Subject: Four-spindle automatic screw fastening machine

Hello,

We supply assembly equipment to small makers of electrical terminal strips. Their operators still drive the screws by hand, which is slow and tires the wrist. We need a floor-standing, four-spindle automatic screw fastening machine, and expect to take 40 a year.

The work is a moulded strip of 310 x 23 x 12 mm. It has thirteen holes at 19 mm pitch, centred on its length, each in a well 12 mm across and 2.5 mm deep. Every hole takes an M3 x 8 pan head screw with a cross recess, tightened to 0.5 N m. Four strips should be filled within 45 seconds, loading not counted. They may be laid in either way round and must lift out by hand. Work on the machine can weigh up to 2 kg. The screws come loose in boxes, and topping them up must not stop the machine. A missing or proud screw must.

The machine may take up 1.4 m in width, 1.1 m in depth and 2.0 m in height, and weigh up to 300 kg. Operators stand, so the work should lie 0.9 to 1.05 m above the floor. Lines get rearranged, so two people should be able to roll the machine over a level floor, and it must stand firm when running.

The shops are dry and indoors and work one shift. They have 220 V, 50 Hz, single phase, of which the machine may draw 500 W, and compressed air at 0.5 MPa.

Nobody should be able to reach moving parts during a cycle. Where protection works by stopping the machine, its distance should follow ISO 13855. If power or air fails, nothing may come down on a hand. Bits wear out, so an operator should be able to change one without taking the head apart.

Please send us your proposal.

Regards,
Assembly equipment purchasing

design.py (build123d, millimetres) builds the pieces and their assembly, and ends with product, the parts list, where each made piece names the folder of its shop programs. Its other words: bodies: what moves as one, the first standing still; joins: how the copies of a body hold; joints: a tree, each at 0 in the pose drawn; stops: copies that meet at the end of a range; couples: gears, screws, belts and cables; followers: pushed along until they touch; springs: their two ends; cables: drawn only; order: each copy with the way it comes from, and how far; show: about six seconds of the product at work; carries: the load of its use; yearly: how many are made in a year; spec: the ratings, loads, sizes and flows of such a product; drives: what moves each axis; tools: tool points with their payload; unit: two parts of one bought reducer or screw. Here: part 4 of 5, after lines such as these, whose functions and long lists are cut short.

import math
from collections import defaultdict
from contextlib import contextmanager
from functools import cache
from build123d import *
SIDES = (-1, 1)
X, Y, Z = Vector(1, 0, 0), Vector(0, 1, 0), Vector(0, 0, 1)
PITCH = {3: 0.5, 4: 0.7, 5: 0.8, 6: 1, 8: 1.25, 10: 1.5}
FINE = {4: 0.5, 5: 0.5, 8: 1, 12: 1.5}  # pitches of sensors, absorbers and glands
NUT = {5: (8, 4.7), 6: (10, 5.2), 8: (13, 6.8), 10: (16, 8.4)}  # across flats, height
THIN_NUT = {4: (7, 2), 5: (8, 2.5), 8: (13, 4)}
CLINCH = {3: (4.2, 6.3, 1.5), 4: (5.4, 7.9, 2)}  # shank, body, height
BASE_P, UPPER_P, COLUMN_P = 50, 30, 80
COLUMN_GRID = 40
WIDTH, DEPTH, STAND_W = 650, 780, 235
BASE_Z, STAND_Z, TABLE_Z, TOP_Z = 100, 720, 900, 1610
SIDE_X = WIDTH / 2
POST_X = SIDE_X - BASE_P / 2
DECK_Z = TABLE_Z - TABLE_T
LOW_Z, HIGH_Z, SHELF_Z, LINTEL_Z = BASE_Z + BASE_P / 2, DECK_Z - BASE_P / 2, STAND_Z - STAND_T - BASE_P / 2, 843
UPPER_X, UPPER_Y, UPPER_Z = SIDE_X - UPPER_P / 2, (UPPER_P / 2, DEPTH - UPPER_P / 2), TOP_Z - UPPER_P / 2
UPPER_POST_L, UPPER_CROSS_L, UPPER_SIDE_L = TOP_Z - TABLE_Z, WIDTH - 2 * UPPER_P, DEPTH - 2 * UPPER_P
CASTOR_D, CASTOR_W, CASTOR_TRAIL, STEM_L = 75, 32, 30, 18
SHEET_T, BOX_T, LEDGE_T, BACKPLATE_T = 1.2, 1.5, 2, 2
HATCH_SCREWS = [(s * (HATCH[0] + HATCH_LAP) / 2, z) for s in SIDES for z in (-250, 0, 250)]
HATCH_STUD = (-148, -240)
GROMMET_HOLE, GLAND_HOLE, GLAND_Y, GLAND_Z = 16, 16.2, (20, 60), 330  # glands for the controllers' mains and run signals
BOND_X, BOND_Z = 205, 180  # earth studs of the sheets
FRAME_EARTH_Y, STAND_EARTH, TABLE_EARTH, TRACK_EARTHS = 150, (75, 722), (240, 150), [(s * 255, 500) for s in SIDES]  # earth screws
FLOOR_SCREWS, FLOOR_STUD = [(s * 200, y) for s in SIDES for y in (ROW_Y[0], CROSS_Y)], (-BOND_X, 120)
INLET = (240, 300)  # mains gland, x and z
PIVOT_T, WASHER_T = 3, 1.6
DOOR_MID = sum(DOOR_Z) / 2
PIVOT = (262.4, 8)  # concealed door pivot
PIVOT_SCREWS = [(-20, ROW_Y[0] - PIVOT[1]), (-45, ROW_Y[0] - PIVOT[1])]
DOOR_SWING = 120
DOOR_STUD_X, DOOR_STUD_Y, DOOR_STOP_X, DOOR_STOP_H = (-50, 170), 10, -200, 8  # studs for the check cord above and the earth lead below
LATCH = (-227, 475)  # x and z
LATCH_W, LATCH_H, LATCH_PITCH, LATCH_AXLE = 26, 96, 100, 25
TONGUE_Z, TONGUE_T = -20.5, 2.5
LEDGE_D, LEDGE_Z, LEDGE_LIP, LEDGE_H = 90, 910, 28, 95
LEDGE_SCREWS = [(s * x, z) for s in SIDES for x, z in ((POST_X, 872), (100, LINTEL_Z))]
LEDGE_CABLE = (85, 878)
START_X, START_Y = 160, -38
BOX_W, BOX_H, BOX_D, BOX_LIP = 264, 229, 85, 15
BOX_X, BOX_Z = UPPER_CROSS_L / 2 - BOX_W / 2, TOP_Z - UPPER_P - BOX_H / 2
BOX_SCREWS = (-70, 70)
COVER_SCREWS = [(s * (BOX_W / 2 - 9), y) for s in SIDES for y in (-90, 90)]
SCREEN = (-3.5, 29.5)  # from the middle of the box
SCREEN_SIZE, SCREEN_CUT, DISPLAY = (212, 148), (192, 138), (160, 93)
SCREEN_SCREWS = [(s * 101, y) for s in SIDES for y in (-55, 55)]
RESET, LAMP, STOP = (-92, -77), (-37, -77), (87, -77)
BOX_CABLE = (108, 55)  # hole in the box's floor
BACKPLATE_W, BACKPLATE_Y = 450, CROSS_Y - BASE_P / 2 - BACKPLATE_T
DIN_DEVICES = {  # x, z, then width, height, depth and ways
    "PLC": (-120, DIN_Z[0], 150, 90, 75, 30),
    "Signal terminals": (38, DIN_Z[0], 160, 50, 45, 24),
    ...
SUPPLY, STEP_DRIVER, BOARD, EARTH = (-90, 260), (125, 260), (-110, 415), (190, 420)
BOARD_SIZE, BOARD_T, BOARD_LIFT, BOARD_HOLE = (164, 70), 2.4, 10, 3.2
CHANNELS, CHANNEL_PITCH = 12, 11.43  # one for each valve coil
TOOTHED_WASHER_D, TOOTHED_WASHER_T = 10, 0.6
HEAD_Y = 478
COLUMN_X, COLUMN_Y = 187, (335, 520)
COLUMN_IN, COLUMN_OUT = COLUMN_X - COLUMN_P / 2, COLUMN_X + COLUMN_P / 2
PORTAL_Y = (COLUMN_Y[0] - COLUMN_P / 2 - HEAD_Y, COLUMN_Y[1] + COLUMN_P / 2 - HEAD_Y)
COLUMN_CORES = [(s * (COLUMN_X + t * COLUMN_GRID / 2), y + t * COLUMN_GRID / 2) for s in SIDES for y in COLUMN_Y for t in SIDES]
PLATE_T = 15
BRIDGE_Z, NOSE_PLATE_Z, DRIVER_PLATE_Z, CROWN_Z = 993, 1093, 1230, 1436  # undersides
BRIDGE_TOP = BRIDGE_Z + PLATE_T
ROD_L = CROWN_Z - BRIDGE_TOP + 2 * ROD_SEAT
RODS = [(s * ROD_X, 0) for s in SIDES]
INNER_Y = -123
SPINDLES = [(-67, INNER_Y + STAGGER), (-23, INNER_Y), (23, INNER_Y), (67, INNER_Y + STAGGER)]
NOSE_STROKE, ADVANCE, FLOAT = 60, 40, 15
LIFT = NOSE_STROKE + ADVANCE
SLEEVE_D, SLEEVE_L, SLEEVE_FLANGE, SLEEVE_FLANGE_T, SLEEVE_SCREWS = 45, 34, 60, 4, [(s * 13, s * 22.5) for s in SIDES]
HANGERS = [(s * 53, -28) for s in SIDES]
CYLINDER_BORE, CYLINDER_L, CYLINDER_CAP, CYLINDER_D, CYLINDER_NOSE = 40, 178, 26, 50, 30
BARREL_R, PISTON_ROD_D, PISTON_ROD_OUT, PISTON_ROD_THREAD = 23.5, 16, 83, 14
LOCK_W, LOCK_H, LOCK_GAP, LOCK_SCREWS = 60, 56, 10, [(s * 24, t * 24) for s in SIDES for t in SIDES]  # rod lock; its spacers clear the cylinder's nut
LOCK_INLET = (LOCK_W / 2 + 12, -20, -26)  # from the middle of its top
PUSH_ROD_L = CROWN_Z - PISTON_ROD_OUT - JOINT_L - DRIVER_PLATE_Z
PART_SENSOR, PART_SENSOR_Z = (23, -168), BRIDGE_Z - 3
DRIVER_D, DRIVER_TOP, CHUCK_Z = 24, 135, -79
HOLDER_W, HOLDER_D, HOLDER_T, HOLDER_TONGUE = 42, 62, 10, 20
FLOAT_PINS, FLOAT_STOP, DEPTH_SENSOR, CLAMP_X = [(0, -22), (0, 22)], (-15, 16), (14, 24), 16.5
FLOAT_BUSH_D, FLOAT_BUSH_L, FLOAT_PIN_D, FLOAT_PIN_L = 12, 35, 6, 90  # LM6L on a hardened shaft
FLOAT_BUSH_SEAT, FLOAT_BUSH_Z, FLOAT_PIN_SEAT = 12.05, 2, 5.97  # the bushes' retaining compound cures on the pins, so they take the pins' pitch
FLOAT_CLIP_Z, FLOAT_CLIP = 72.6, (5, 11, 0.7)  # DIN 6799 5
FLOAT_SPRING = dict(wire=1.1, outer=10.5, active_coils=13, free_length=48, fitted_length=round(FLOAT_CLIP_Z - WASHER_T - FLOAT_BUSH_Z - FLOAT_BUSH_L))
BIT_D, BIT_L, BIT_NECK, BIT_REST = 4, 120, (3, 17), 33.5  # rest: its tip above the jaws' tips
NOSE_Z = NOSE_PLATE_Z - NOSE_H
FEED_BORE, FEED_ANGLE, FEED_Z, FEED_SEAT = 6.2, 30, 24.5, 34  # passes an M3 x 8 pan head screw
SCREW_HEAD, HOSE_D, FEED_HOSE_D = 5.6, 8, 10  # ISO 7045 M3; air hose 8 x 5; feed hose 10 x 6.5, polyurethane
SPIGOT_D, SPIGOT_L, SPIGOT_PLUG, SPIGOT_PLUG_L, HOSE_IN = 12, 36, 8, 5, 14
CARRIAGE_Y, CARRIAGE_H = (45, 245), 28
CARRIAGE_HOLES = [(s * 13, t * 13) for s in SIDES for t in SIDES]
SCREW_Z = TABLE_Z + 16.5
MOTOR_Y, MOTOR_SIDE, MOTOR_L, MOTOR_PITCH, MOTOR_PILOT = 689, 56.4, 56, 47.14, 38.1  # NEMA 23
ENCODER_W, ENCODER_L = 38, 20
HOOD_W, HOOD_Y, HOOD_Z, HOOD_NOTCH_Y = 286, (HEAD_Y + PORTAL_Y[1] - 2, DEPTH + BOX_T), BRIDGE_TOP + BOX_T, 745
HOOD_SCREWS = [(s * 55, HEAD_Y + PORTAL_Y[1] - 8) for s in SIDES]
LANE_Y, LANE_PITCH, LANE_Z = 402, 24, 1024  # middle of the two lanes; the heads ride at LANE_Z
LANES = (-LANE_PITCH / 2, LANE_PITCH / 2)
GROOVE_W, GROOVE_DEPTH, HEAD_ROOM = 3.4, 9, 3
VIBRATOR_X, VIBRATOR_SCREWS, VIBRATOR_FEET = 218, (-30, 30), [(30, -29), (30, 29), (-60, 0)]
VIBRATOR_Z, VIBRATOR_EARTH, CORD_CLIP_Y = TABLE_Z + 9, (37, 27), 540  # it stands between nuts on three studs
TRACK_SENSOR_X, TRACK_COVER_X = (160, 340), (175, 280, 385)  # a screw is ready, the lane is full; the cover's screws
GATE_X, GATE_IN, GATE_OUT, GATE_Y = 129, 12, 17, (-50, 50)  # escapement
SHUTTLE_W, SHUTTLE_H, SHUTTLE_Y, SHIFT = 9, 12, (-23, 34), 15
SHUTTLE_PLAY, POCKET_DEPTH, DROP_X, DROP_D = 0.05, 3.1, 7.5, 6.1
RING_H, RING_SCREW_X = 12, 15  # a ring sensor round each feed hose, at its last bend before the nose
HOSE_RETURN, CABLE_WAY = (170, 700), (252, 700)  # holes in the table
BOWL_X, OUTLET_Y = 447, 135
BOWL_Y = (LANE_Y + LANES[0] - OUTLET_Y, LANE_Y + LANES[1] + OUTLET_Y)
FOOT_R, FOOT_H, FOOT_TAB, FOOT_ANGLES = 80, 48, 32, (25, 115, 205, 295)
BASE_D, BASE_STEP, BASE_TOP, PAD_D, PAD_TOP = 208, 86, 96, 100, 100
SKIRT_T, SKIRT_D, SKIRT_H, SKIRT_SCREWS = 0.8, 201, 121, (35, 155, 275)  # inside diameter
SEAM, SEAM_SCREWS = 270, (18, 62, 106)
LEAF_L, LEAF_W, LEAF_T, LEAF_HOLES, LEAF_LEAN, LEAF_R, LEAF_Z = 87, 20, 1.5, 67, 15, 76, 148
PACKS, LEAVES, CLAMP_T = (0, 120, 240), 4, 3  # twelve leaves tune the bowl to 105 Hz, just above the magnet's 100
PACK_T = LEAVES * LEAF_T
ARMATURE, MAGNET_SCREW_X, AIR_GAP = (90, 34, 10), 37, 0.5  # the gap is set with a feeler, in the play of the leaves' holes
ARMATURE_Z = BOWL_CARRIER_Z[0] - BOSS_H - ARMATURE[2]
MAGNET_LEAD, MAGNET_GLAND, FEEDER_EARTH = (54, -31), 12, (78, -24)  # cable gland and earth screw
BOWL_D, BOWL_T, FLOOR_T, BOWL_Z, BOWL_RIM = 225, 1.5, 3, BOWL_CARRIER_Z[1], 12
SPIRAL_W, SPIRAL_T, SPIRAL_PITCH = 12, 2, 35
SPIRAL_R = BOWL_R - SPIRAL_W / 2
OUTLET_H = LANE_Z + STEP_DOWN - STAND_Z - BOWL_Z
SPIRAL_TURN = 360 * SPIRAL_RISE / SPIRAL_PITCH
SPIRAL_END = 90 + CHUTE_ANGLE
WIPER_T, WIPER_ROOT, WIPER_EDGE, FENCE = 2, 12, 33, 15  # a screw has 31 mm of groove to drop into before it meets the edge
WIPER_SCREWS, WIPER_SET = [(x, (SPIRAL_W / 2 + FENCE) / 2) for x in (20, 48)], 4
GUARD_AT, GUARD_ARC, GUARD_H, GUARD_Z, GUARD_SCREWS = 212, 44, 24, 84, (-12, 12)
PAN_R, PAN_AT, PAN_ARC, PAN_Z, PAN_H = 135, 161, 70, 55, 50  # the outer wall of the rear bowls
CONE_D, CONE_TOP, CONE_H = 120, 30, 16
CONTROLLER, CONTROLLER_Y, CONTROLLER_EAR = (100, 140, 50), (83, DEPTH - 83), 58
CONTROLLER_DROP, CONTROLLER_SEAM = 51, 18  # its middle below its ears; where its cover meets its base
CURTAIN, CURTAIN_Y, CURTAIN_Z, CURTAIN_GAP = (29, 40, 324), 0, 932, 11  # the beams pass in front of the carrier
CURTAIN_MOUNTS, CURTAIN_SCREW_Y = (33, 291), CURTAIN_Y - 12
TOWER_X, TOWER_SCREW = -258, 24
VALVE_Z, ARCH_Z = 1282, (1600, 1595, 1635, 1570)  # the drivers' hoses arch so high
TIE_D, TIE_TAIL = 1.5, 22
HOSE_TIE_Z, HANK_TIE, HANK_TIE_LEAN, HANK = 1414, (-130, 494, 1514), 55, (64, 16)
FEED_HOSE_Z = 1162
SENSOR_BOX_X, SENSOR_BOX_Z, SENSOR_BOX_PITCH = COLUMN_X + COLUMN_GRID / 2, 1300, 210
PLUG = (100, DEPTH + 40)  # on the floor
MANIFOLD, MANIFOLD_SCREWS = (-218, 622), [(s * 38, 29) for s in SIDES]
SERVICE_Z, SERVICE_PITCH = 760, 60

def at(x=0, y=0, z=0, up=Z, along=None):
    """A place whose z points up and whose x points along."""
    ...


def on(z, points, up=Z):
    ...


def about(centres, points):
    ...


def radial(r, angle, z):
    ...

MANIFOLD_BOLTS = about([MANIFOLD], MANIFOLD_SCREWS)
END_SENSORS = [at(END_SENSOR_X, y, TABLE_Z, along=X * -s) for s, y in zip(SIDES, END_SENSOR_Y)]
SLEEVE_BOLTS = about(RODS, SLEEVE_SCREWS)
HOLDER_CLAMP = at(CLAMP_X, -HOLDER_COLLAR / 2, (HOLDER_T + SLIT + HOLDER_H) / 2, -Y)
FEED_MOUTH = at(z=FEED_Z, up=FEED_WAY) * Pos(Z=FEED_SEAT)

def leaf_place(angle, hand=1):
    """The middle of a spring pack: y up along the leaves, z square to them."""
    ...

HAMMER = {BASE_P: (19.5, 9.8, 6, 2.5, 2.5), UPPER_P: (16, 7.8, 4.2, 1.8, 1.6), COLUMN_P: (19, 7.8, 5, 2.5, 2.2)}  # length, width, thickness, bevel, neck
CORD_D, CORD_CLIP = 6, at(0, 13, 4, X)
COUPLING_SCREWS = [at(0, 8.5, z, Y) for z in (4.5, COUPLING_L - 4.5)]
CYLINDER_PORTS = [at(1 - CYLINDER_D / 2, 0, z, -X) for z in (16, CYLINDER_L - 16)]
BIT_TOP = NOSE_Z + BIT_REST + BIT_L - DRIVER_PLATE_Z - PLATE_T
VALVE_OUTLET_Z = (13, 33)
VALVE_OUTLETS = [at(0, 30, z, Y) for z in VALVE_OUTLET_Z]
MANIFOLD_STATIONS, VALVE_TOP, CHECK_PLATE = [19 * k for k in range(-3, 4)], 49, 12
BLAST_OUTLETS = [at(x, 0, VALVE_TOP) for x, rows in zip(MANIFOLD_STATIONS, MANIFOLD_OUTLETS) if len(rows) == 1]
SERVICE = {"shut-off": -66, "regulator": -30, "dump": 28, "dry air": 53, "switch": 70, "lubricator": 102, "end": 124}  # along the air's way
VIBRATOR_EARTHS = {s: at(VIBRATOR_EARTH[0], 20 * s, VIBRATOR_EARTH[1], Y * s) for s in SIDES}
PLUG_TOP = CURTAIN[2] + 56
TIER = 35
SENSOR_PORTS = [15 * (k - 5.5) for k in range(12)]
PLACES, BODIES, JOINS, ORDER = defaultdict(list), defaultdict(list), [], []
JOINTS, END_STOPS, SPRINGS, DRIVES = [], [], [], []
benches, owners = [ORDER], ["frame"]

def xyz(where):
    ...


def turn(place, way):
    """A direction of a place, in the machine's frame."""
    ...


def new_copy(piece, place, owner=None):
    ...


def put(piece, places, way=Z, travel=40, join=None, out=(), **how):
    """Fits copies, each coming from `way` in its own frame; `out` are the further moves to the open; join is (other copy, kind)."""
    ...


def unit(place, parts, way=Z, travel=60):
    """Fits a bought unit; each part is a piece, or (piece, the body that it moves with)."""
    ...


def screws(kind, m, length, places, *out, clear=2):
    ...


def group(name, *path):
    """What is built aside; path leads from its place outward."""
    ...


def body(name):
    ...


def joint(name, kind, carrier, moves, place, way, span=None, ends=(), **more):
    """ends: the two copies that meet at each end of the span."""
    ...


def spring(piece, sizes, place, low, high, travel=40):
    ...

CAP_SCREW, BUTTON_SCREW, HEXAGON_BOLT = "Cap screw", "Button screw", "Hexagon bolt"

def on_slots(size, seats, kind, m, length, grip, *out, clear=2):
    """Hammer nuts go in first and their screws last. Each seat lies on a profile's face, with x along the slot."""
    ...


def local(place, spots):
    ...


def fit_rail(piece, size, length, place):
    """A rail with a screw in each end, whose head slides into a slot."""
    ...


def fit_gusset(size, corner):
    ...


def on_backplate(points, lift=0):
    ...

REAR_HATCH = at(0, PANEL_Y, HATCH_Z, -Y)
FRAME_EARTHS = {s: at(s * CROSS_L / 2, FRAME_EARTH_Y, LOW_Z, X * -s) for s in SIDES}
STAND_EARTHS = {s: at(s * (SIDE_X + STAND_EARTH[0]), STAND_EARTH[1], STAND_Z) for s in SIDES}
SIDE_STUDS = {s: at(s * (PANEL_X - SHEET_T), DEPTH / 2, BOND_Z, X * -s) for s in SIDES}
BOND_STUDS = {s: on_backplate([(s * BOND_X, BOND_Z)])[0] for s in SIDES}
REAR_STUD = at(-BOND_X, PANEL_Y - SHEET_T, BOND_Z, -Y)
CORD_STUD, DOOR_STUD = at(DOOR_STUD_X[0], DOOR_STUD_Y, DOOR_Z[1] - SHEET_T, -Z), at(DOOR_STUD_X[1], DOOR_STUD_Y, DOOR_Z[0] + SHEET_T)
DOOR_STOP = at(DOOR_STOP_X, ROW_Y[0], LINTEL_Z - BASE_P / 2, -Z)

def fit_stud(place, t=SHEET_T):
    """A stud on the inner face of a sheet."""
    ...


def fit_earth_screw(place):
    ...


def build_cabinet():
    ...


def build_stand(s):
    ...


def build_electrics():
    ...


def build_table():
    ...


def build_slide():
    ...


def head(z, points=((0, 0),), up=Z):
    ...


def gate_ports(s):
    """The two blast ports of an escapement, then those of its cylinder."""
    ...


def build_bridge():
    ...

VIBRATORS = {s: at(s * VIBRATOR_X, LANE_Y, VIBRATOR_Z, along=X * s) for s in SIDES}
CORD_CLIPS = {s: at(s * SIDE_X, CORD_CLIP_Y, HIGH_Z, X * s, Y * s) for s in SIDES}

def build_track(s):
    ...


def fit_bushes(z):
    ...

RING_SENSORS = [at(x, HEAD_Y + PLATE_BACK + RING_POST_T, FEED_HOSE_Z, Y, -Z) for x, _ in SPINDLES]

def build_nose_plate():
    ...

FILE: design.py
def build_spindle(k, seat):
    floating, spindle = f"float {k}", f"spindle {k}"
    put("Depth sensor", seat * at(*DEPTH_SENSOR, -0.5, -Z))
    put("Sensor nut M5", seat * at(*DEPTH_SENSOR, -PLATE_T, -Z))
    put("Float pin", local(seat, on(0, FLOAT_PINS)), join=("Driver plate-1", "press"))
    with body(floating), group("driver", Z * 200):
        holder = put("Driver holder", seat)
        put("Float bush", local(seat, on(FLOAT_BUSH_Z, FLOAT_PINS)), join=(holder, "glue"))
        case, _, shaft = unit(seat, ["Driver body", "Driver ends", ("Driver spindle", spindle)], travel=120)
        JOINS.append([case, holder, "clamp"])
        screws(CAP_SCREW, 4, 25, seat * HOLDER_CLAMP)
        put("Hose fitting", seat * Pos(Z=DRIVER_TOP))
        with body(spindle):
            put("Bit", seat * Pos(Z=BIT_TOP - BIT_L), -Z, join=(shaft, "snap"))
    for place in local(seat, on(FLOAT_BUSH_Z + FLOAT_BUSH_L, FLOAT_PINS)):
        spring("Float spring", FLOAT_SPRING, place, floating, "driver plate", 130)
    put("Float washer", local(seat, on(FLOAT_CLIP_Z - WASHER_T, FLOAT_PINS)))
    for n, (x, y) in enumerate(FLOAT_PINS, 2 * k - 1):
        put("Float clip", seat * at(x, y, FLOAT_CLIP_Z, along=Y * -y), -X, 10, join=(f"Float pin-{n}", "snap"))
    stop = put("Float stop", seat * at(*FLOAT_STOP, HOLDER_T + FLOAT), travel=50)
    put("Nut M5", seat * at(*FLOAT_STOP, -PLATE_T, -Z))
    joint(floating, "slide", "driver plate", floating, seat, Z, FLOAT, [(holder, "Driver plate-1"), (holder, stop)])
    joint(spindle, "hinge", floating, spindle, seat, -Z)
    DRIVES.append({"joint": spindle, "by": [case, shaft], "rated": 0.6, "peak": 1, "speed": 6000})


CYLINDER = at(0, HEAD_Y, CROWN_Z + PLATE_T)
ROD_LOCK = at(0, HEAD_Y, CROWN_Z - LOCK_GAP)
REED_Z = (CYLINDER_CAP + 14, CYLINDER_L - CYLINDER_CAP - 14)


def build_head():
    top = DRIVER_PLATE_Z + PLATE_T
    with body("driver plate"), group("driver plate", Z * ROD_L):
        put("Driver plate", head(DRIVER_PLATE_Z))
        fit_bushes(DRIVER_PLATE_Z)
        put("Finger sleeve", head(DRIVER_PLATE_Z, RODS, -Z))
        screws(CAP_SCREW, 3, 16, head(DRIVER_PLATE_Z - SLEEVE_FLANGE_T, SLEEVE_BOLTS, -Z))
        put("Push rod", head(top))
        screws(CAP_SCREW, 10, 30, head(DRIVER_PLATE_Z, up=-Z))
        put("Floating joint", head(top + PUSH_ROD_L))
        for k, seat in enumerate(head(top, SPINDLES), 1):
            build_spindle(k, seat)
    with body("nose plate"):
        put("Hanger screw", head(top, HANGERS), travel=160)
    with group("top plate", Z * 60):
        put("Top plate", head(CROWN_Z))
        caps, _, rod = unit(CYLINDER, ["Cylinder caps", "Cylinder barrel", ("Piston rod", "driver plate")])
        put("Cylinder nut", head(CROWN_Z, up=-Z))
        put("Lock spacer", head(CROWN_Z, LOCK_SCREWS, -Z))
        put("Rod lock", ROD_LOCK, -Z, 90)
        screws(CAP_SCREW, 5, 35, head(CROWN_Z + PLATE_T, LOCK_SCREWS))
        put("Throttle", local(CYLINDER, CYLINDER_PORTS))
        for z in REED_Z:
            switch = put("Reed switch", CYLINDER * Pos(Z=z), Y)
            band = new_copy("Reed band", CYLINDER * Pos(Z=z))
            benches[-1].append({"put": [band], "in_place": "wound"})
            JOINS.extend([band, held, "clamp"] for held in (switch, "Cylinder barrel-1"))
    screws(CAP_SCREW, 8, 25, on(CROWN_Z + PLATE_T - 8.5, COLUMN_CORES) + head(CROWN_Z + PLATE_T, RODS))
    joint("lift", "slide", "frame", "driver plate", CYLINDER, -Z, LIFT, [(caps, rod)] * 2)
    joint("advance", "slide", "driver plate", "nose plate", head(top)[0], Z, ADVANCE, [("Hanger screw-1", "Driver plate-1")])
    DRIVES.append({"joint": "lift", "by": [caps, rod], "rated": 530, "peak": 630, "speed": 200})


FEEDERS = [(at(s * BOWL_X, y, STAND_Z, along=X * -s), s * t) for s in SIDES for t, y in zip(SIDES, BOWL_Y)]  # place and hand


def feeder_earth(stand, hand):
    return stand * at(FEEDER_EARTH[0], hand * FEEDER_EARTH[1], FOOT_H, -Z)


def clamp_leaves(ends):
    put("Leaf clamp", [end * Pos(0, -LEAF_HOLES / 2, PACK_T / 2) for end in ends], travel=15)
    screws(HEXAGON_BOLT, 8, 20, [end * Pos(0, -LEAF_HOLES / 2, PACK_T / 2 + CLAMP_T) for end in ends])


def build_feeder(stand, hand):
    named = lambda piece: piece if hand > 0 else "Mirrored " + piece.lower()
    feet = [stand * Rot(Z=hand * a) * at(FOOT_R) for a in FOOT_ANGLES]
    packs = [stand * leaf_place(a, hand) for a in PACKS]
    magnet_screws = [(s * MAGNET_SCREW_X, 0) for s in SIDES]
    armature = stand * Pos(Z=ARMATURE_Z)
    skirt = stand * Rot(Z=SEAM + (hand - 1) * SKIRT_SCREWS[-1]) * Pos(Z=BASE_STEP)
    bowl = stand * Pos(Z=BOWL_Z)
    with group("feeder", Z * 10, turn(stand, X) * -240):
        put(named("Feeder base"), stand)
        put("Magnet gland", stand * at(MAGNET_LEAD[0], hand * MAGNET_LEAD[1], FOOT_H, -Z))
        for foot in feet:
            with group("mount", Z * -40):
                put("Feeder foot", foot)
                put("Foot lock nut", foot * Pos(Z=FOOT_H - THIN_NUT[8][1]))
        fit_earth_screw(feeder_earth(stand, hand))
        put("Feeder magnet", stand * Pos(Z=PAD_TOP))
        screws(CAP_SCREW, 6, 16, local(stand, on(PAD_TOP + 6, magnet_screws)))
        for k in range(LEAVES):
            put("Feeder leaf", [pack * Pos(Z=k * LEAF_T - PACK_T / 2) for pack in packs], travel=15)
        clamp_leaves(packs)
        with group("bowl carrier", Z * 60):
            put(named("Bowl carrier"), stand)
            with group("armature", Z * -40):
                put("Armature stack", armature, -Z, join=(put("Armature", armature), "weld"))
            screws(CAP_SCREW, 6, 20, local(stand, on(ARMATURE_Z, magnet_screws, -Z)))
        clamp_leaves([pack * Rot(X=180) for pack in packs])
        with group("skirt", Z * 140):
            put("Seam strap", skirt, -X, join=(put("Skirt", skirt), "weld"))
        put("Tapping screw", [skirt * radial(SKIRT_D / 2 + SKIRT_T, -4, z) for z in SEAM_SCREWS])
        screws(BUTTON_SCREW, 4, 8, [stand * radial(SKIRT_D / 2 + SKIRT_T, hand * a, (BASE_STEP + BASE_TOP) / 2) for a in SKIRT_SCREWS])
        with group("bowl", Z * 40):
            weld, start = (put(named("Bowl wall"), bowl), "weld"), bowl * Rot(Z=hand * (SPIRAL_END + SPIRAL_TURN))
            put("Bowl floor", start * at(z=FLOOR_T / 2, up=Z * hand), Z * -hand, join=weld)
            put(named("Spiral"), start * Pos(Z=FLOOR_T - SPIRAL_T / 2), travel=120, join=weld)
            chute = bowl * Rot(Z=hand * SPIRAL_END) * at(SPIRAL_R, -0.05 * hand, OUTLET_H, along=Y * -hand)
            put(named("Chute"), chute, join=weld)
            put("Bowl hoop", bowl, -Z, join=weld)
            if stand.position.Y > LANE_Y:
                pan = bowl * Rot(Z=hand * PAN_AT) * Pos(Z=PAN_Z)
                floor = put("Pan floor", pan, X, join=weld)
                put("Pan wall", pan, X, join=(floor, "weld"))
            put("Wiper", chute * at(z=HEAD_ROOM + WIPER_T / 2, up=Z * hand), Z * hand)
            screws(BUTTON_SCREW, 3, 8, [chute * at(x, hand * y, HEAD_ROOM + WIPER_T) for x, y in WIPER_SCREWS])
            put("Rim guard", bowl * Rot(Z=hand * GUARD_AT) * Pos(Z=GUARD_Z))
            nuts = [bowl * radial(BOWL_D / 2 + BOWL_T, hand * GUARD_AT + a, GUARD_Z + 8) for a in GUARD_SCREWS]
            screws(BUTTON_SCREW, 3, 8, [nut * at(z=-2 * BOWL_T - 0.03, up=-Z) for nut in nuts])
            put("Lock nut", nuts)
        put("Bowl cone", bowl * Pos(Z=FLOOR_T), travel=120)
        screws(HEXAGON_BOLT, 10, 35, bowl * Pos(Z=FLOOR_T + CONE_H))
    for foot in feet:
        screws(CAP_SCREW, 6, 12, foot * at(FOOT_TAB, 0, 4), Y * math.copysign(70, turn(foot, X).Y), turn(stand, X) * -250)


def fit_button(place, cap, t, out=()):
    unit(place, ["Lamp body" if cap == "Lamp lens" else "Button body", cap])
    put("Button nut", place * at(z=-t, up=-Z), travel=30, out=out)


BOX_FRONT, FROM_BEHIND = at(BOX_X, 0, BOX_Z, -Y), (Y * 120, Z * 300)
CURTAIN_X = UPPER_CROSS_L / 2 - CURTAIN_GAP - CURTAIN[0] / 2


def build_upper_frame():
    for s, y in zip(SIDES, UPPER_Y):
        with group("upper rail", Z * 40):
            fit_rail("Upper cross rail", UPPER_P, UPPER_CROSS_L, at(-UPPER_CROSS_L / 2, y, UPPER_Z, X))
        with group("upper rail", Z * 40):
            fit_rail("Upper side rail", UPPER_P, UPPER_SIDE_L, at(s * UPPER_X, UPPER_P, UPPER_Z, Y))
    for s, y in ((-1, UPPER_Y[0]), (-1, UPPER_Y[1]), (1, UPPER_Y[1])):
        fit_gusset(UPPER_P, at(s * UPPER_CROSS_L / 2, y, TOP_Z - UPPER_P, -Z, X * -s))
    box = at(BOX_X, 0, BOX_Z, Y)
    seats = [at(x, -BOX_H / 2, UPPER_P / 2, Y) for x in BOX_SCREWS] + [at(BOX_W / 2, y, UPPER_P / 2, -X) for y in BOX_SCREWS]
    with on_slots(UPPER_P, local(box, seats), BUTTON_SCREW, 6, 8, BOX_T, *FROM_BEHIND, clear=18):
        put("Screen box", box, -Z, 100)
    put("Grommet", box * at(BOX_CABLE[0], BOX_H / 2, BOX_CABLE[1], Y))
    JOINS.append([*unit(BOX_FRONT * at(*SCREEN), ["Touch panel", "Display"]), "glue"])  # bonded by its maker
    screws(BUTTON_SCREW, 3, 5, local(BOX_FRONT, on(-BOX_T, about([SCREEN], SCREEN_SCREWS), -Z)), *FROM_BEHIND)
    fit_button(BOX_FRONT * at(*RESET), "Reset button cap", BOX_T, FROM_BEHIND)
    fit_button(BOX_FRONT * at(*LAMP), "Lamp lens", BOX_T, FROM_BEHIND)
    unit(BOX_FRONT * at(*STOP), ["Emergency stop body", "Emergency stop mushroom"])
    put("Emergency stop nut", BOX_FRONT * at(*STOP, -BOX_T, -Z), travel=90)
    put("Box cover", box * Pos(Z=BOX_D))
    put("Tapping screw", local(box, on(BOX_D + SHEET_T, COVER_SCREWS)))
    for s in SIDES:
        seats = [at(s * UPPER_CROSS_L / 2, UPPER_Y[0], CURTAIN_Z + z, X * -s) for z in CURTAIN_MOUNTS]
        with on_slots(UPPER_P, [seat * Rot(Z=90) for seat in seats], CAP_SCREW, 6, 12, CURTAIN_GAP - 7, Y * -60, clear=9):
            put("Curtain bracket", seats)
        unit(at(s * CURTAIN_X, CURTAIN_Y, CURTAIN_Z, along=X * s), ["Curtain housing", "Curtain ends", "Curtain plug"], Y * -s)
        screws(CAP_SCREW, 5, 20, [seat * at(CURTAIN_SCREW_Y - UPPER_Y[0], up=-Z) for seat in seats])
    tower = at(TOWER_X, UPPER_Y[0], TOP_Z)
    with on_slots(UPPER_P, [tower * at(s * TOWER_SCREW) for s in SIDES], CAP_SCREW, 6, 12, 4):
        unit(tower, ["Tower foot"]).extend(new_copy(f"{colour} tower lamp", tower * Pos(Z=80 + k * TIER)) for k, colour in enumerate(("Green", "Amber", "Red")))


def build_air_and_wiring():
    for s in SIDES:
        valves = at(s * COLUMN_OUT, COLUMN_Y[1], VALVE_Z, X * s, Y * s)
        with on_slots(COLUMN_P, [valves * at(t * COLUMN_GRID / 2, along=Y) for t in SIDES], CAP_SCREW, 6, 16, 4):
            put("Driver valves", valves)
        put("Hose fitting", local(valves, VALVE_OUTLETS))
        box = at(s * SENSOR_BOX_X, HEAD_Y + PORTAL_Y[1], SENSOR_BOX_Z, Y, -X)
        with on_slots(COLUMN_P, [box * at(0, t * SENSOR_BOX_PITCH / 2, along=Y) for t in SIDES], CAP_SCREW, 6, 16, 4):
            put("Sensor box", box)
        for t, y in zip(SIDES, CONTROLLER_Y):
            ears = [at(s * SIDE_X, y + t * CONTROLLER_EAR, HIGH_Z, X * s, Z), at(s * SIDE_X, y - t * CONTROLLER_EAR, HIGH_Z, X * s)]
            with on_slots(BASE_P, ears, BUTTON_SCREW, 6, 12, 2):
                unit(at(s * SIDE_X, y, HIGH_Z, X * s, Y * s), ["Controller case", "Controller knobs", "Controller switch"])
    put("Valve manifold", at(*MANIFOLD, TABLE_Z))
    screws(CAP_SCREW, 5, 16, on(TABLE_Z + 6, MANIFOLD_BOLTS))
    put("Blast throttle", local(at(*MANIFOLD, TABLE_Z), BLAST_OUTLETS))
    service = at(-POST_X, DEPTH, SERVICE_Z, Y, -X)
    with on_slots(BASE_P, [service * at(0, t * SERVICE_PITCH / 2, along=Y) for t in SIDES], BUTTON_SCREW, 6, 12, 2):
        unit(service, ["Service unit", "Dump valve"])
    put("Mains plug", at(*PLUG, along=-X))


def build_rear():
    with on_slots(BASE_P, [at(x, DEPTH, HIGH_Z, Y) for x, _ in HOOD_SCREWS], BUTTON_SCREW, 6, 12, BOX_T):
        put("Slide hood", at(0, sum(HOOD_Y) / 2, HOOD_Z, -Z), -Y, 260)
    screws(BUTTON_SCREW, 4, 10, on(HOOD_Z, HOOD_SCREWS))
    with group("hatch", Y * 15):
        put("Rear hatch", REAR_HATCH)
        fit_stud(REAR_HATCH * at(*HATCH_STUD))
    screws(BUTTON_SCREW, 4, 8, local(REAR_HATCH, on(-SHEET_T, HATCH_SCREWS, -Z)))


def build_front():
    hinge, latch = at(*PIVOT, DOOR_MID), at(LATCH[0], 0, LATCH[1], -Y)
    axle = latch * Pos(Y=LATCH_AXLE)
    faces = ((LOW_Z + BASE_P / 2, 1), (LINTEL_Z - BASE_P / 2, -1))
    seats = [seat for z, s in faces for seat in on(z, about([PIVOT], PIVOT_SCREWS), Z * s)]
    from_below = (Y * 45, Z * -TABLE_Z)  # the fitter reaches these screws through the open floor
    with on_slots(BASE_P, [DOOR_STOP], BUTTON_SCREW, 6, 16, DOOR_STOP_H):
        stop = put("Door stop", DOOR_STOP)
    with on_slots(BASE_P, seats, BUTTON_SCREW, 6, 12, PIVOT_T, *from_below), group("door", Y * -60):
        with body("door"):
            put("Door", at(z=DOOR_MID, up=Y))
            for stud in (CORD_STUD, DOOR_STUD):
                fit_stud(stud)
            unit(latch, ["Latch body"]).append(new_copy("Latch handle", axle, "latch"))
            screws(BUTTON_SCREW, 3, 5, local(latch, on(-SHEET_T, [(0, s * LATCH_PITCH / 2) for s in SIDES], -Z)))
        for z, s in faces:
            with group("pivot", Z * -s * 20):
                plate = put("Pivot plate", at(*PIVOT, z + s * PIVOT_T / 2))
                put("Pivot pin", at(*PIVOT, z, Z * s), join=(plate, "press"))
                put("Pivot washer", at(*PIVOT, z + s * PIVOT_T, Z * s))
    with body("latch"):
        put("Latch tongue", axle * Pos(Z=TONGUE_Z), -Z, 4, out=(X * 20, *from_below))
        screws(BUTTON_SCREW, 4, 8, axle * at(z=TONGUE_Z - TONGUE_T, up=-Z), *from_below)
    # The check cord takes the open door's load as the door comes to the post
    joint("door", "hinge", "frame", "door", hinge, Z, DOOR_SWING, [("Door-1", stop), ("Door-1", "Cabinet post-3")], after={"latch": 90})
    joint("latch", "hinge", "door", "latch", axle, Z, 90, holds_by=["Latch body-1", "Latch handle-1"])
    seats = [at(x, 0, z, -Y, X if z == LINTEL_Z else Z) for x, z in LEDGE_SCREWS]
    with on_slots(BASE_P, seats, BUTTON_SCREW, 6, 12, LEDGE_T), group("ledge", Y * -60):
        put("Button ledge", at(0, -LEDGE_D / 2, LEDGE_Z, -Z))
        put("Grommet", at(LEDGE_CABLE[0], 0, LEDGE_CABLE[1], Y))
        for s in SIDES:
            fit_button(at(s * START_X, START_Y, LEDGE_Z), "Start button cap", LEDGE_T)
    with on_slots(BASE_P, on(BASE_Z, FLOOR_SCREWS, -Z), BUTTON_SCREW, 6, 12, SHEET_T), group("floor guard", Z * -15, Y * -300):
        put("Floor guard", at(z=BASE_Z))
        fit_stud(at(*FLOOR_STUD, BASE_Z))


build_cabinet()
for side in SIDES:
    build_stand(side)
build_electrics()
build_table()
build_slide()
build_bridge()
for side in SIDES:
    build_track(side)
build_nose_plate()
build_head()
build_air_and_wiring()
for feeder in FEEDERS:
    build_feeder(*feeder)
build_upper_frame()
build_front()
build_rear()


# ======================================================================== hoses and cables
CABLES, EARTH_WIRE = [], "green and yellow plastic"


def lead(d, *corners, finish="black rubber", sweep=6, moving=("frame", 0)):
    """A hose or cable along corners that are rounded to `sweep` diameters; moving is (body, how many of the first corners ride on it)."""
    points = [c.position if isinstance(c, Location) else Vector(c) for c in corners]
    legs = [b - a for a, b in zip(points, points[1:])]
    wants = [0] + [sweep * d * math.tan(math.radians(a.get_angle(b)) / 2) for a, b in zip(legs, legs[1:])] + [0]
    share = [min(1, (leg.length - 0.5) / (wants[k] + wants[k + 1] or 1)) for k, leg in enumerate(legs)]
    through = []
    for k, point in enumerate(points):
        reach = wants[k] * min(share[max(k - 1, 0):k + 1])
        for sign, n in ((-1, k - 1), (1, k)):
            if 0 <= n < len(legs):
                way = legs[n].normalized()
                through.append([moving[0] if k < moving[1] else "frame", xyz(point + way * sign * reach), xyz(way)])
    CABLES.append({"d": d, "finish": finish, "through": through})


def route(start, *moves):
    """Corners from a start; each move is a dict of the coordinates that change."""
    corners = [start.position if isinstance(start, Location) else Vector(start)]
    for move in moves:
        corners.append(Vector(*(move.get(axis, value) for axis, value in zip("xyz", corners[-1]))))
    return corners


def to(**coordinates):
    return coordinates


def terminal(device, share, side=1, depth=0.45):
    """A terminal on the upper (1) or lower side of a rail device, at that share of its width."""
    x, z, w, h, d, _ = DIN_DEVICES[device]
    return Vector(x + w * (share - 0.5), BACKPLATE_Y - depth * d, z + side * h / 2)


def board_terminal(x, side=1):
    return Vector(BOARD[0] + x, BACKPLATE_Y - BOARD_LIFT - BOARD_T - 4, BOARD[1] + side * (BOARD_SIZE[1] / 2 - 2))


def supply_terminal(k):
    return Vector(SUPPLY[0] + 99, BACKPLATE_Y - 16, SUPPLY[1] + 20 * k)


def driver_terminal(k):
    return Vector(STEP_DRIVER[0] + 17 * k, BACKPLATE_Y - 17, STEP_DRIVER[1] + 48)


def into_cabinet(s, k, end, level):
    """The moves through place k of the table's cable hole, past the backplate's edge, and down onto a terminal."""
    return [to(x=s * (CABLE_WAY[0] + 4.5 * (k - 3)), y=CABLE_WAY[1] + (7 if k % 2 else -7)), to(z=end.Z + 28 + 9 * level), to(y=end.Y), to(x=end.X), to(z=end.Z)]


def link(d, a, b, *moves, finish="blue plastic"):
    """A lead on the backplate, which ends upright on b."""
    lead(d, *route(a, *moves, to(x=b.X, y=b.Y), to(z=b.Z)), finish=finish)


def outlet(station, row):
    return Vector(MANIFOLD[0] + MANIFOLD_STATIONS[station], MANIFOLD[1] + 9.5 * row, TABLE_Z + VALVE_TOP + 13 + CHECK_PLATE * (station == 0))


def onto(end):
    return [to(x=end.X, y=end.Y), to(z=end.Z)]


def on_screw_head(place):
    return (place * at(3.5, 0, TOOTHED_WASHER_T + 5)).position


def to_sensor_box(s, k):
    back = HEAD_Y + PORTAL_Y[1] + 34
    return [to(x=s * SENSOR_BOX_X, y=back + 14 + 3.2 * k), to(z=SENSOR_BOX_Z + SENSOR_PORTS[k]), to(y=back)]


def cable_tie(place, length, width):
    x, y = (length + TIE_D) / 2, (width + TIE_D) / 2
    lead(TIE_D, *local(place, on(0, [(0, y), (x, y), (x, -y), (-x, -y), (-x, y + TIE_D), (x + TIE_TAIL, y + TIE_D)])), finish="white plastic", sweep=3)


def lay_head_hoses():
    cable_tie(at(-COLUMN_OUT - sum(VALVE_OUTLET_Z) / 2, COLUMN_Y[1], HOSE_TIE_Z, along=-X), VALVE_OUTLET_Z[1] - VALVE_OUTLET_Z[0] + HOSE_D, HOSE_D)
    cable_tie(at(*HANK_TIE, X, Y) * Rot(Z=HANK_TIE_LEAN + 180), *HANK)
    # The rod lock takes its air from the free inlet of the right-hand driver valves, and its lead joins their cable.
    lead(HOSE_D, *route(ROD_LOCK * Pos(*LOCK_INLET), to(y=HEAD_Y - 48), to(x=COLUMN_OUT + 30), to(z=VALVE_Z + 22), to(y=COLUMN_Y[1] - 28)))
    lead(3, *route(ROD_LOCK * Pos(LOCK_INLET[0] + 12, 0, -40), to(x=66), to(y=HEAD_Y - 36), to(x=COLUMN_OUT + 13), to(z=VALVE_Z - 46), to(y=COLUMN_Y[1] - 11)))
    for k, (x, y) in enumerate(about([(0, HEAD_Y)], SPINDLES)):
        s, outer = int(math.copysign(1, x)), y > HEAD_Y + INNER_Y
        valve = (s * (COLUMN_OUT + VALVE_OUTLET_Z[outer]), COLUMN_Y[1], VALVE_Z + 33)
        lead(HOSE_D, *route((x, y, DRIVER_PLATE_Z + PLATE_T + DRIVER_TOP + 3), to(z=ARCH_Z[k]), *onto(Vector(valve))), sweep=14, moving=(f"float {k + 1}", 1))
        drop = (s * (GATE_X + DROP_X), LANE_Y + LANES[outer] - SHIFT, BRIDGE_TOP - SPIGOT_L + HOSE_IN)
        rise, back = FEED_HOSE_Z - NOSE_Z - FEED_Z, HOSE_RETURN[1] + (-6 if outer else 6)
        lead(FEED_HOSE_D, *route(at(x, y, NOSE_Z) * FEED_MOUTH * Pos(Z=SPIGOT_L - HOSE_IN), to(y=y + rise * math.tan(math.radians(FEED_ANGLE)), z=FEED_HOSE_Z), to(y=HEAD_Y + 110),
                                 to(x=s * HOSE_RETURN[0], y=back), to(z=720 if outer else 690), *onto(Vector(drop))), finish="#cfd6d2 plastic", sweep=9, moving=("nose plate", 3))
        lead(3, *route(RING_SENSORS[k] * Pos(RING_SCREW_X + 6, 0, RING_H / 2), to(z=NOSE_PLATE_Z + 22 + 5 * outer), to(y=HEAD_Y + 110), *to_sensor_box(s, 4 + outer)), moving=("nose plate", 2))
        lead(3, *route((x + DEPTH_SENSOR[0], y + DEPTH_SENSOR[1], DRIVER_PLATE_Z + PLATE_T - 30.5), to(z=DRIVER_PLATE_Z - 28), to(x=x + 12 * s, y=y + 50), to(y=HEAD_Y + 110),
                       *to_sensor_box(s, 6 + outer)), moving=("driver plate", 3))
    for row, port in zip(SIDES, local(CYLINDER, CYLINDER_PORTS)):
        z = port.position.Z
        bends = [to(x=-90), to(x=-225, z=z - 85)] if row > 0 else [to(x=-70), to(x=-170, z=z + 40), to(x=-232, z=z + 5)]
        lead(6, *route(port * Pos(Z=3), *bends, to(x=-250, y=HEAD_Y + 3.5 * row, z=1380), to(z=1150), to(x=outlet(0, row).X, y=outlet(0, row).Y, z=1050), to(z=outlet(0, row).Z)), sweep=12)
    for k, z in enumerate(REED_Z):
        hank = [to(x=-95, z=1536 + 3 * k), to(x=-160), to(y=HEAD_Y + 12, z=1516 + 3 * k), to(x=-95), to(y=HEAD_Y + 34, z=1530 + 3 * k), to(x=-170)]
        lead(3, *route(CYLINDER * Pos(-4, BARREL_R + 4, z + 6), to(x=-45), *hank, to(x=-238, z=1490), to(x=-241, z=1420 + 4 * k), to(y=580), *to_sensor_box(-1, 8 + k)), sweep=8)


def lay_bridge_hoses(s):
    first = 1 if s < 0 else 4
    outlets = [outlet(first + 1, 0), outlet(first + 2, 0), outlet(first, -1), outlet(first, 1)]
    for k, (port, end) in enumerate(zip(gate_ports(s), outlets)):
        lead(4, *route(port * Pos(Z=3), to(x=s * (89 - 5 * k)), to(y=HEAD_Y + 98 + 5 * k), *onto(end)), sweep=3.5)
    for k, y in enumerate(LANES):
        ready, full = ((s * x, LANE_Y + y, LANE_Z + HEAD_ROOM + 22) for x in TRACK_SENSOR_X)
        lead(3, *route(ready, to(z=1072 - 5 * k), to(y=465), to(x=s * 232), to(y=585), *to_sensor_box(s, k)))
        lead(3, *route(full, to(z=1066), to(x=s * 316, y=440 + 5 * k), to(z=975 + 4 * k), to(y=500), to(x=s * 290, y=585, z=1075), *to_sensor_box(s, 2 + k)), sweep=5)


def lay_field_cables(s):
    signals = lambda share: terminal("Signal terminals", 0.5 + s * share)
    lead(6, *route((s * SENSOR_BOX_X, HEAD_Y + PORTAL_Y[1] + 16, SENSOR_BOX_Z - SENSOR_BOX_PITCH / 2 + 10), to(z=1090), *into_cabinet(s, 0, signals(0.43), 0)))
    lead(5, *route((s * (COLUMN_OUT + 12), COLUMN_Y[1], VALVE_Z - 62), to(z=1040), *into_cabinet(s, 1, terminal("Valve terminals", 0.8 + 0.1 * s), 3 + s)))
    lead(5, *route((s * CURTAIN_X, CURTAIN_Y, CURTAIN_Z + PLUG_TOP), to(z=1342), to(x=s * 298, y=42), to(z=TABLE_Z + 9), to(y=CABLE_WAY[1] - 18), *into_cabinet(s, 2, signals(0.31), 1)), sweep=4)
    for t, y, (stand, hand) in zip(SIDES, CONTROLLER_Y, FEEDERS[1 + s:]):
        x, bottom = s * (SIDE_X + CONTROLLER[2] / 2), HIGH_Z - CONTROLLER_DROP - CONTROLLER[1] / 2
        slack = 385 if s > 0 else -480 + 20 * t
        lead(7, *route(terminal("Mains terminals", 0.5 + 0.2 * s + 0.1 * t, -1), to(z=505 + 4 * t), to(y=150), to(x=s * (240 - 4 * t)), to(y=DEPTH / 2 + GLAND_Y[0] * t, z=GLAND_Z), to(x=slack),
                       to(y=DEPTH / 2 + 170 * t, z=370 - 30 * t), to(x=x, y=y - 2.2 * t, z=570), to(z=bottom)), sweep=7)
        lead(4, *route(terminal("Signal terminals", 0.55 + 0.06 * s + 0.03 * t, -1), to(z=675), to(y=105 + 3 * t), to(z=470), to(x=s * (250 - 3 * t)), to(y=DEPTH / 2 + GLAND_Y[1] * t, z=GLAND_Z),
                       to(x=slack - 25 * s), to(y=DEPTH / 2 + 200 * t, z=430 - 30 * t), to(x=x, y=y + 3.6 * t, z=600), to(z=bottom)), sweep=9)
        hole = (stand * at(MAGNET_LEAD[0], hand * MAGNET_LEAD[1])).position
        lead(5, *route((x + s * 8, y - 30 * t, bottom), to(z=STAND_Z + 4), to(y=hole.Y + 35 * t), to(x=hole.X, y=hole.Y), to(z=STAND_Z + 135)), stand * at(22, -15 * hand, 135), sweep=4)
        lead(2.5, *route((x + s * 2, y - 24 * t, bottom), to(z=STAND_Z + 10), *onto(on_screw_head(feeder_earth(stand, hand)))), finish=EARTH_WIRE)
    plate, clip = STAND_EARTHS[s].position, (CORD_CLIPS[s] * CORD_CLIP).position
    lead(2.5, *route((x, plate.Y, bottom), to(z=STAND_Z + 2), to(x=plate.X - 4.3 * s)), finish=EARTH_WIRE)
    lead(CORD_D, *route((s * (VIBRATOR_X + 16), LANE_Y + 18, VIBRATOR_Z + 46), to(y=455), to(x=clip.X), to(z=clip.Z), to(y=CONTROLLER_Y[1] - CONTROLLER[0] / 2)), sweep=4)
    lead(2.5, *route(on_screw_head(VIBRATORS[s] * VIBRATOR_EARTHS[s]), *onto(on_screw_head(at(*TRACK_EARTHS[s > 0], TABLE_Z)))), finish=EARTH_WIRE)

def lay_single_cables():
    signals, rear = lambda share: terminal("Signal terminals", share), CABLE_WAY[1] - 18
    lead(6, *route((MANIFOLD[0] + MANIFOLD_STATIONS[0] - 8, MANIFOLD[1] - 36, TABLE_Z + 50), to(x=-308), to(y=CABLE_WAY[1] + 10), *into_cabinet(-1, 3, terminal("Valve terminals", 0.3), 0)))
    lead(6, *route((TOWER_X, UPPER_Y[0] + 13, TOP_Z + 9), to(y=62), to(z=1560), to(x=-306, y=42, z=1440), to(z=TABLE_Z + 16), to(y=rear), *into_cabinet(-1, 4, signals(0.31), 2)),
         finish="#6d1c1c rubber", sweep=3.2)
    lead(4, *route((-POST_X - SERVICE["switch"], DEPTH + 26, SERVICE_Z + 40), to(z=TABLE_Z + 80), to(x=-265), *into_cabinet(-1, 5, signals(0.37), 3)))
    lead(4, *route((-POST_X - SERVICE["dump"], DEPTH + 36, SERVICE_Z + 62), to(z=TABLE_Z + 86), to(x=-272), *into_cabinet(-1, 6, terminal("Safety relay", 0.3), 2)))
    lead(8, *route((-POST_X - SERVICE["dry air"], DEPTH + 26, SERVICE_Z + 18), to(z=TABLE_Z + 14), to(x=MANIFOLD[0]), to(y=MANIFOLD[1] + 34)))
    for s in SIDES:
        lead(8, *route((-POST_X - SERVICE["end"], DEPTH + 24, SERVICE_Z + 8 * s), to(x=-470 + 8 * s), to(z=TABLE_Z + 50 - 8 * s), to(x=s * (COLUMN_OUT + 30)), to(y=610, z=1080),
                       to(z=VALVE_Z + 22), to(y=COLUMN_Y[1] + 28)))
    for d, x, y, place, k in ((6, MOTOR_SIDE / 2, MOTOR_Y + MOTOR_L - 4, 3, 2), (5, ENCODER_W / 2, MOTOR_Y + MOTOR_L + ENCODER_L / 2, 6, 1)):
        lead(d, *route((x, y, SCREW_Z + 6), to(x=55), to(x=100, z=TABLE_Z + 3.5), to(x=165), to(x=220, z=TABLE_Z + 30), *into_cabinet(1, place, driver_terminal(k), 2 - k)), sweep=4)
    for k, sensor in enumerate(END_SENSORS):
        lead(3, *route(sensor * Pos(5 * -SIDES[k], -11, 2), to(x=64 - 4 * k), to(y=HOOD_NOTCH_Y - 15 + 4 * k), to(x=215 + 4 * k), to(z=1050), *to_sensor_box(1, 8 + k)), sweep=4)
    lead(3, *route(head(PART_SENSOR_Z + 30, [PART_SENSOR])[0], to(z=PART_SENSOR_Z + 41), to(x=140, y=285), to(z=TABLE_Z + 3), to(x=270, y=275), to(y=350), to(x=274, y=585), *to_sensor_box(1, 10)))
    hole = (BOX_X + BOX_CABLE[0], BOX_CABLE[1])
    for k, start in enumerate((BOX_FRONT * at(SCREEN[0] + SCREEN_CUT[0] / 2 - 0.5, 20, -20), BOX_FRONT * at(STOP[0], STOP[1] + 10, -38))):
        first = to(x=hole[0] + 8) if k == 0 else to(z=BOX_Z - 25)
        lead(5, *route(start, first, to(x=hole[0], y=hole[1] + 2.7 * SIDES[k], z=BOX_Z - 25), to(z=1325), to(x=284 + 7 * k, y=42, z=1270), to(z=TABLE_Z + 16), to(y=rear),
                       *into_cabinet(1, 4 + k, signals(0.69 - 0.12 * k), 2 + k)), sweep=4)
    for spot, depth in ((RESET, 74), (LAMP, 66)):
        lead(3, *route(BOX_FRONT * at(*spot, -28), to(y=depth), to(x=BOX_X + STOP[0] + depth - 70), to(y=45)))
    for s in SIDES:
        sag = [to(z=838), to(x=-40, y=-25, z=828), to(x=60, y=-30, z=LEDGE_CABLE[1])] if s < 0 else [to(z=850), to(x=125, y=-30), to(x=112, z=LEDGE_CABLE[1])]
        lead(5, *route((s * START_X, START_Y, LEDGE_Z - 28), *sag, to(x=LEDGE_CABLE[0] + 2.7 * s), to(y=100), *onto(signals(0.44 + 0.02 * s))))


def lay_backplate_wiring():
    breaker, stud = terminal("Circuit breaker", 0.5), Vector(EARTH[0], BACKPLATE_Y - TOOTHED_WASHER_T - NUT[5][1], EARTH[1] + 5)
    lead(8, *route((*PLUG, 12), to(x=INLET[0]), to(z=INLET[1]), to(y=breaker.Y), to(z=breaker.Z + 45), *onto(breaker)), sweep=4)
    link(3, breaker + X * 12, stud, to(z=breaker.Z + 15), to(x=214), to(z=stud.Z + 40), finish=EARTH_WIRE)
    for k, start, turns in ((-2, stud - Z * 10, [to(z=380)]), (-1, terminal("Circuit breaker", 0.75, -1), [to(z=365)]), (1, terminal("Signal terminals", 0.35, -1), [to(z=650), to(y=160), to(z=385)])):
        end = supply_terminal(k)
        lead(3 if k == -2 else 5, *route(start, *turns, to(x=end.X, y=178 + 6 * k), to(z=end.Z), to(y=end.Y)), finish=EARTH_WIRE if k == -2 else "blue plastic")
    link(5, terminal("Circuit breaker", 0.25, -1), terminal("Contactor", 0.6, -1), to(z=490))
    link(5, terminal("Contactor", 0.3), terminal("Mains terminals", 0.7), to(z=635))
    link(4, terminal("Safety relay", 0.9, -1), terminal("Contactor", 0.6), to(z=650))
    link(8, terminal("Signal terminals", 0.1, -1), terminal("PLC", 0.8, -1), to(z=650))
    link(6, terminal("Signal terminals", 0.75, -1), terminal("Safety relay", 0.1, -1), to(z=660))
    link(5, terminal("Signal terminals", 0.25, -1), driver_terminal(-1), to(z=665), to(y=128), to(z=385))
    link(4, terminal("Safety relay", 0.6, -1, 0.65), driver_terminal(0), to(z=655), to(y=120), to(z=400))
    link(4, terminal("Safety relay", 0.35, -1, 0.65), board_terminal(BOARD_SIZE[0] / 2 - 20, -1), to(z=655), to(y=120), to(z=345))
    link(7, terminal("PLC", 0.15, -1), board_terminal(-10, -1), to(z=655), to(y=165, z=620), to(z=345))
    for k in range(CHANNELS):
        end = board_terminal(CHANNEL_PITCH * (k - (CHANNELS - 1) / 2))
        lead(3, *route(terminal("Valve terminals", (k + 0.5) / CHANNELS, -1), to(z=525), to(x=end.X, y=end.Y, z=end.Z + 20), to(z=end.Z)), finish="blue plastic")
    link(5, terminal("PLC", 0.45, -1), driver_terminal(-2), to(z=640), to(y=135), to(z=355))


def on_stud(stud):
    return (stud * at(TOOTHED_WASHER_D / 2, 0, TOOTHED_WASHER_T + NUT[5][1])).position


def lay_earth_leads_and_cord():
    left, right = (on_stud(BOND_STUDS[s]) for s in SIDES)
    for s, start in zip(SIDES, (left, right)):
        end = on_stud(SIDE_STUDS[s])
        lead(3, *route(start, to(y=190), to(x=s * 255), to(y=end.Y), to(x=end.X)), finish=EARTH_WIRE)
    rear, floor = on_stud(REAR_STUD), on_stud(at(*FLOOR_STUD, BASE_Z))
    lead(3, *route(left, to(y=200), to(x=-240), to(y=rear.Y - 50), to(x=rear.X), to(y=rear.Y)), finish=EARTH_WIRE)
    lead(3, *route(left, *onto(floor)), finish=EARTH_WIRE)
    hatch, table = on_stud(REAR_HATCH * at(*HATCH_STUD)), on_screw_head(at(*TABLE_EARTH, DECK_Z, -Z))
    lead(3, *route(rear, to(y=rear.Y - 180), to(x=hatch.X, z=hatch.Z), to(y=hatch.Y)), finish=EARTH_WIRE)
    lead(3, *route(terminal("Earth terminals", 0.6), to(z=628), to(y=90), to(z=800), *onto(table)), finish=EARTH_WIRE)
    main = on_stud(on_backplate([EARTH])[0])
    lead(3, *route(terminal("Earth terminals", 0.9, -1), to(z=460), to(y=175), to(x=main.X, z=main.Z), to(y=main.Y)), finish=EARTH_WIRE)
    for s in SIDES:
        rail = on_screw_head(FRAME_EARTHS[s] * Pos(Z=1))
        lead(3, *route(terminal("Earth terminals", 0.4 + 0.17 * s, -1), to(z=520), to(y=170), to(z=200), to(y=rail.Y, z=rail.Z), to(x=rail.X)), finish=EARTH_WIRE)
    lead(3, *route(on_stud(DOOR_STUD), to(z=BOND_Z + 140), to(y=90), to(z=BOND_Z), to(x=right.X, y=160), to(y=right.Y)), finish=EARTH_WIRE, moving=("door", 2))
    # The check cord hangs in a loop behind the shut door, and is taut when the door is fully open.
    eye, anchor = on_stud(CORD_STUD), (DOOR_STOP * Pos(Z=DOOR_STOP_H + 3)).position
    swung = (at(*PIVOT) * Rot(Z=DOOR_SWING) * at(*PIVOT).inverse() * Pos(eye)).position
    sag = ((swung - anchor).length - (eye - anchor).length) / 2 + 5
    lead(2, *route(eye, to(z=eye.Z - sag), *onto(anchor)), finish="stainless steel", moving=("door", 1))


lay_head_hoses()
for side in SIDES:
    lay_bridge_hoses(side)
    lay_field_cables(side)
lay_single_cables()
lay_backplate_wiring()
lay_earth_leads_and_cord()


# ======================================================================== pieces
ANODISED, BEIGE, BLUE, GREEN, BLACK = "#b9c2c0 anodised aluminium", "#b4bbab paint", "#0b69ad paint", "#123f35 paint", "black plastic"
MADE = [  # material, finish, pieces
    ("aluminium 6063-T6", ANODISED, ["Cabinet post", "Stand leg", "Cross rail", "Side rail", "Stand rail", "Upper post", "Upper cross rail", "Upper side rail", "Column"]),
    ("aluminium 6061-T6", ANODISED, ["Top plate", "Bridge plate", "Nose guard", "Driver plate", "Nose plate", "Driver holder", "Riser strip", "Carrier", "Corner block",
                                     "Rear bearing block", "Nut bracket", "Motor plate"]),
    ("aluminium 6061-T6", "#d3dfe6 anodised aluminium", ["Table", "Stand plate"]),
    ("aluminium 6061-T6", "#202224 anodised aluminium", ["Curtain bracket", "Front bearing block"]),
    ("aluminium 6061-T6", GREEN, ["Bowl cone"]),
    ("aluminium A356", "aluminium", ["Bowl carrier", "Mirrored bowl carrier"]),
    ("cast iron", BLUE, ["Feeder base", "Mirrored feeder base"]),
    ("steel DC01", BEIGE, ["Side panel", "Rear panel", "Rear hatch", "Slide hood", "Door", "Button ledge"]),
    ("steel DC01", "black paint", ["Slide apron"]),
    ("steel DC01", "#77857a paint", ["Screen box", "Box cover"]),
    ("galvanised steel DX51D", "zinc steel", ["Backplate", "Floor guard"]),
    ("mild steel S235", "zinc steel", ["Pivot plate", "Bearing cap", "Leaf clamp", "Slide flag", "Ring sensor post"]),
    ("mild steel S235", "black paint", ["Armature"]),
    ("steel C45", "#5d564e steel", ["Bush housing", "Bearing collar"]),
    ("steel C45", "steel", ["Push rod"]),
    ("case-hardening steel 16MnCr5", "nickel", ["Nose", "Track", "Left escapement body", "Right escapement body"]),
    ("hardened shaft steel", "steel", ["Guide rod"]),
    ("tool steel O1", "blackened steel", ["Jaw"]),
    ("case-hardening steel 16MnCr5", "chrome", ["Shuttle"]),
    ("PC", "clear", ["Finger sleeve"]),
    ("stainless steel 303", "stainless steel", ["Feed spigot"]),
    ("stainless steel 304", "stainless steel", ["Track cover", "Escapement lid", "Seam strap", "Rim guard"]),
    ("stainless steel 304", "chrome", ["Skirt"]),
    ("stainless steel 304", BLUE, ["Bowl wall", "Mirrored bowl wall", "Chute", "Mirrored chute", "Wiper", "Bowl hoop", "Pan floor", "Pan wall"]),
    ("stainless steel 304", GREEN, ["Bowl floor", "Spiral", "Mirrored spiral"]),
    ("phenolic laminate", "#a9532a plastic", ["Fixture"]),
    ("FR4", "green plastic", ["Valve board"]),
    ("spring steel", "blackened steel", ["Feeder leaf"]),
    ("spring steel", "steel", ["Return spring", "Float spring", "Jaw spring"]),
]
PIECES = {name: {"folder": name.lower().replace(" ", "_"), "material": material, "finish": finish} for material, finish, names in MADE for name in names}
for name in ("Bowl wall", "Mirrored bowl wall"):
    PIECES[name]["inside"] = GREEN

STANDARD = {
    "Slide stop screw": "ISO4762 M8x10", "Nose stop screw": "ISO4017 M8x50", "Hanger screw": "ISO4762 M8x150", "Earth stud": "ISO4762 M5x16",
    "Set screw": "ISO4026 M4x5", "Tapping screw": "TAPPING 2.9x6.5", "Lock nut": "ISO10511 M3", "Bearing lock nut": "ISO4035 M10x1",
    "Absorber nut": "ISO4035 M8x1", "Fixture dowel": "ISO2338 6x20", "Pivot pin": "ISO2338 6x10", "Jaw pin": "ISO2338 2.5x20", "Pivot washer": "NYLON M6",
    "Float stop": "ISO4762 M5x45", "Float washer": "ISO7089 M6", "Float clip": "DIN6799 5", "Jack stud": "ISO4026 M6x35", "Foot lock nut": "ISO4035 M8",
    "Rail dowel": "ISO2338 6x14", "Portal dowel": "ISO2338 8x20", "Escapement dowel": "ISO2338 4x16", "Magnet gland": "GLAND M12",
    **{f"Sensor nut M{m}": f"ISO4035 M{m}x{FINE[m]}" for m in (4, 5)},
    **{f"Nut M{m}": f"ISO4032 M{m}" for m in NUT}, **{f"Clinch nut M{m}": f"CLINCH M{m}" for m in CLINCH},
    "Mains gland": "GLAND M16", **{f"Bearing {number} {ring} ring": f"BEARING {number}" for number in (608, 6900) for ring in ("inner", "outer")},
}
for kind, norm in ((CAP_SCREW, "ISO4762"), (BUTTON_SCREW, "ISO7380"), (HEXAGON_BOLT, "ISO4017")):
    STANDARD |= {name: name.replace(kind, norm) for name in PLACES if name.startswith(kind)}
PIECES |= {name: {"bought": norm} | ({"finish": "zinc steel"} if name.startswith((BUTTON_SCREW, "Tapping", "Lock nut")) else {}) for name, norm in STANDARD.items()}


def thread(places, d, length, pitch=None, male=False):
    """Threads that run from each place against its z."""
    return [{"male": male, "d": d, "pitch": pitch or PITCH[d], "from": xyz(place), "to": xyz(place * Pos(Z=-length))} for place in places]


def stud(z, d, length, pitch=None):
    return thread([at(z=z)], d, length, pitch, True)


def bought(what, *parts, **more):
    """A unit as sold; each part is (piece, finish, grams) and its threads."""
    for piece, finish, grams, *threads in parts:
        PIECES[piece] = {"bought": what, "finish": finish, "grams": grams, **more} | ({"threads": sum(threads, [])} if threads else {})


for size, m, series, grams in ((BASE_P, 8, "45, slot 10", 6.6), (BASE_P, 6, "45, slot 10", 7.6), (BASE_P, 5, "45, slot 10", 8), (UPPER_P, 6, "30, slot 8", 3.6), (COLUMN_P, 6, "40, slot 8", 4.6)):
    thick, neck = HAMMER[size][2::2]
    bought(f"hammer nut for profile {series}, M{m}, steel, serrated", (f"Hammer nut {size} M{m}", "zinc steel", grams, thread([at(z=neck)], m, thick + neck)))
bought("die-cast corner bracket 42 x 42 x 38 for slot 10", (f"Gusset {BASE_P}", "aluminium", 54))
bought("die-cast corner bracket 28 x 28 x 26 for slot 8", (f"Gusset {UPPER_P}", "aluminium", 20))
bought("swivel castor, stem 75 x 32, polyurethane, M10 x 18, 100 kg", ("Castor fork", "zinc steel", 250, stud(STEM_L, 10, STEM_L)), ("Castor wheel", BLACK, 165))
bought("levelling foot 60, M10 x 100, 5 kN", ("Levelling foot", "zinc steel", 190, stud(STEM_L, 10, 85)))
bought("flush cabinet latch 26 x 96, quarter turn with detent", ("Latch body", BLACK, 90, thread(on(0, [(0, s * LATCH_PITCH / 2) for s in SIDES], -Z), 3, 4.5)),
       ("Latch handle", BLACK, 45, thread([at(z=TONGUE_Z - TONGUE_T + 0.2, up=-Z)], 4, 9.8)))
bought("spacer sleeve 6.4 x 14 x 8, nylon", ("Door stop", "white plastic", 1.1))
bought("latch tongue 54 x 16 x 2.5, steel", ("Latch tongue", "zinc steel", 19))
bought("panel gasket for slot 10, EPDM, 680 long", ("Panel gasket", "black rubber", 28), material="rubber EPDM")
for piece, sizes, grams in (("Long grommet", "16 x 12 x 10", 2), ("Grommet", "16 x 12 x 2", 1)):
    bought(f"rubber grommet {sizes}", (piece, "black rubber", grams), material="rubber", flexible=True)

bought("profile rail 15, 600 long", ("Guide rail", "steel", 870))
bought("carriage for profile rail 15, standard, 11.4 kN", ("Carriage", "steel", 160, thread(on(CARRIAGE_H, CARRIAGE_HOLES), 4, 5.5)), ("Carriage seals", "#7c1d18 plastic", 20))
bought("ball screw and nut 12 x 10, thread 380 long, 3.8 kN", ("Ball screw", "steel", 340, stud(-16, 10, 17, 1)), ("Ball nut", "steel", 140))
bought("beam coupling 19 x 25, bores 8 and 8", ("Coupling", "aluminium", 15, thread([place * Pos(Z=1) for place in COUPLING_SCREWS], 4, 5.5)))
bought("NEMA stepper motor 23, 56 x 56, D shaft 8, 1.2 N m, with encoder of 1000 lines", ("Motor caps", "aluminium", 106), ("Motor stator", "black paint", 585),
       ("Motor encoder", BLACK, 50), ("Motor shaft", "steel", 9.4))
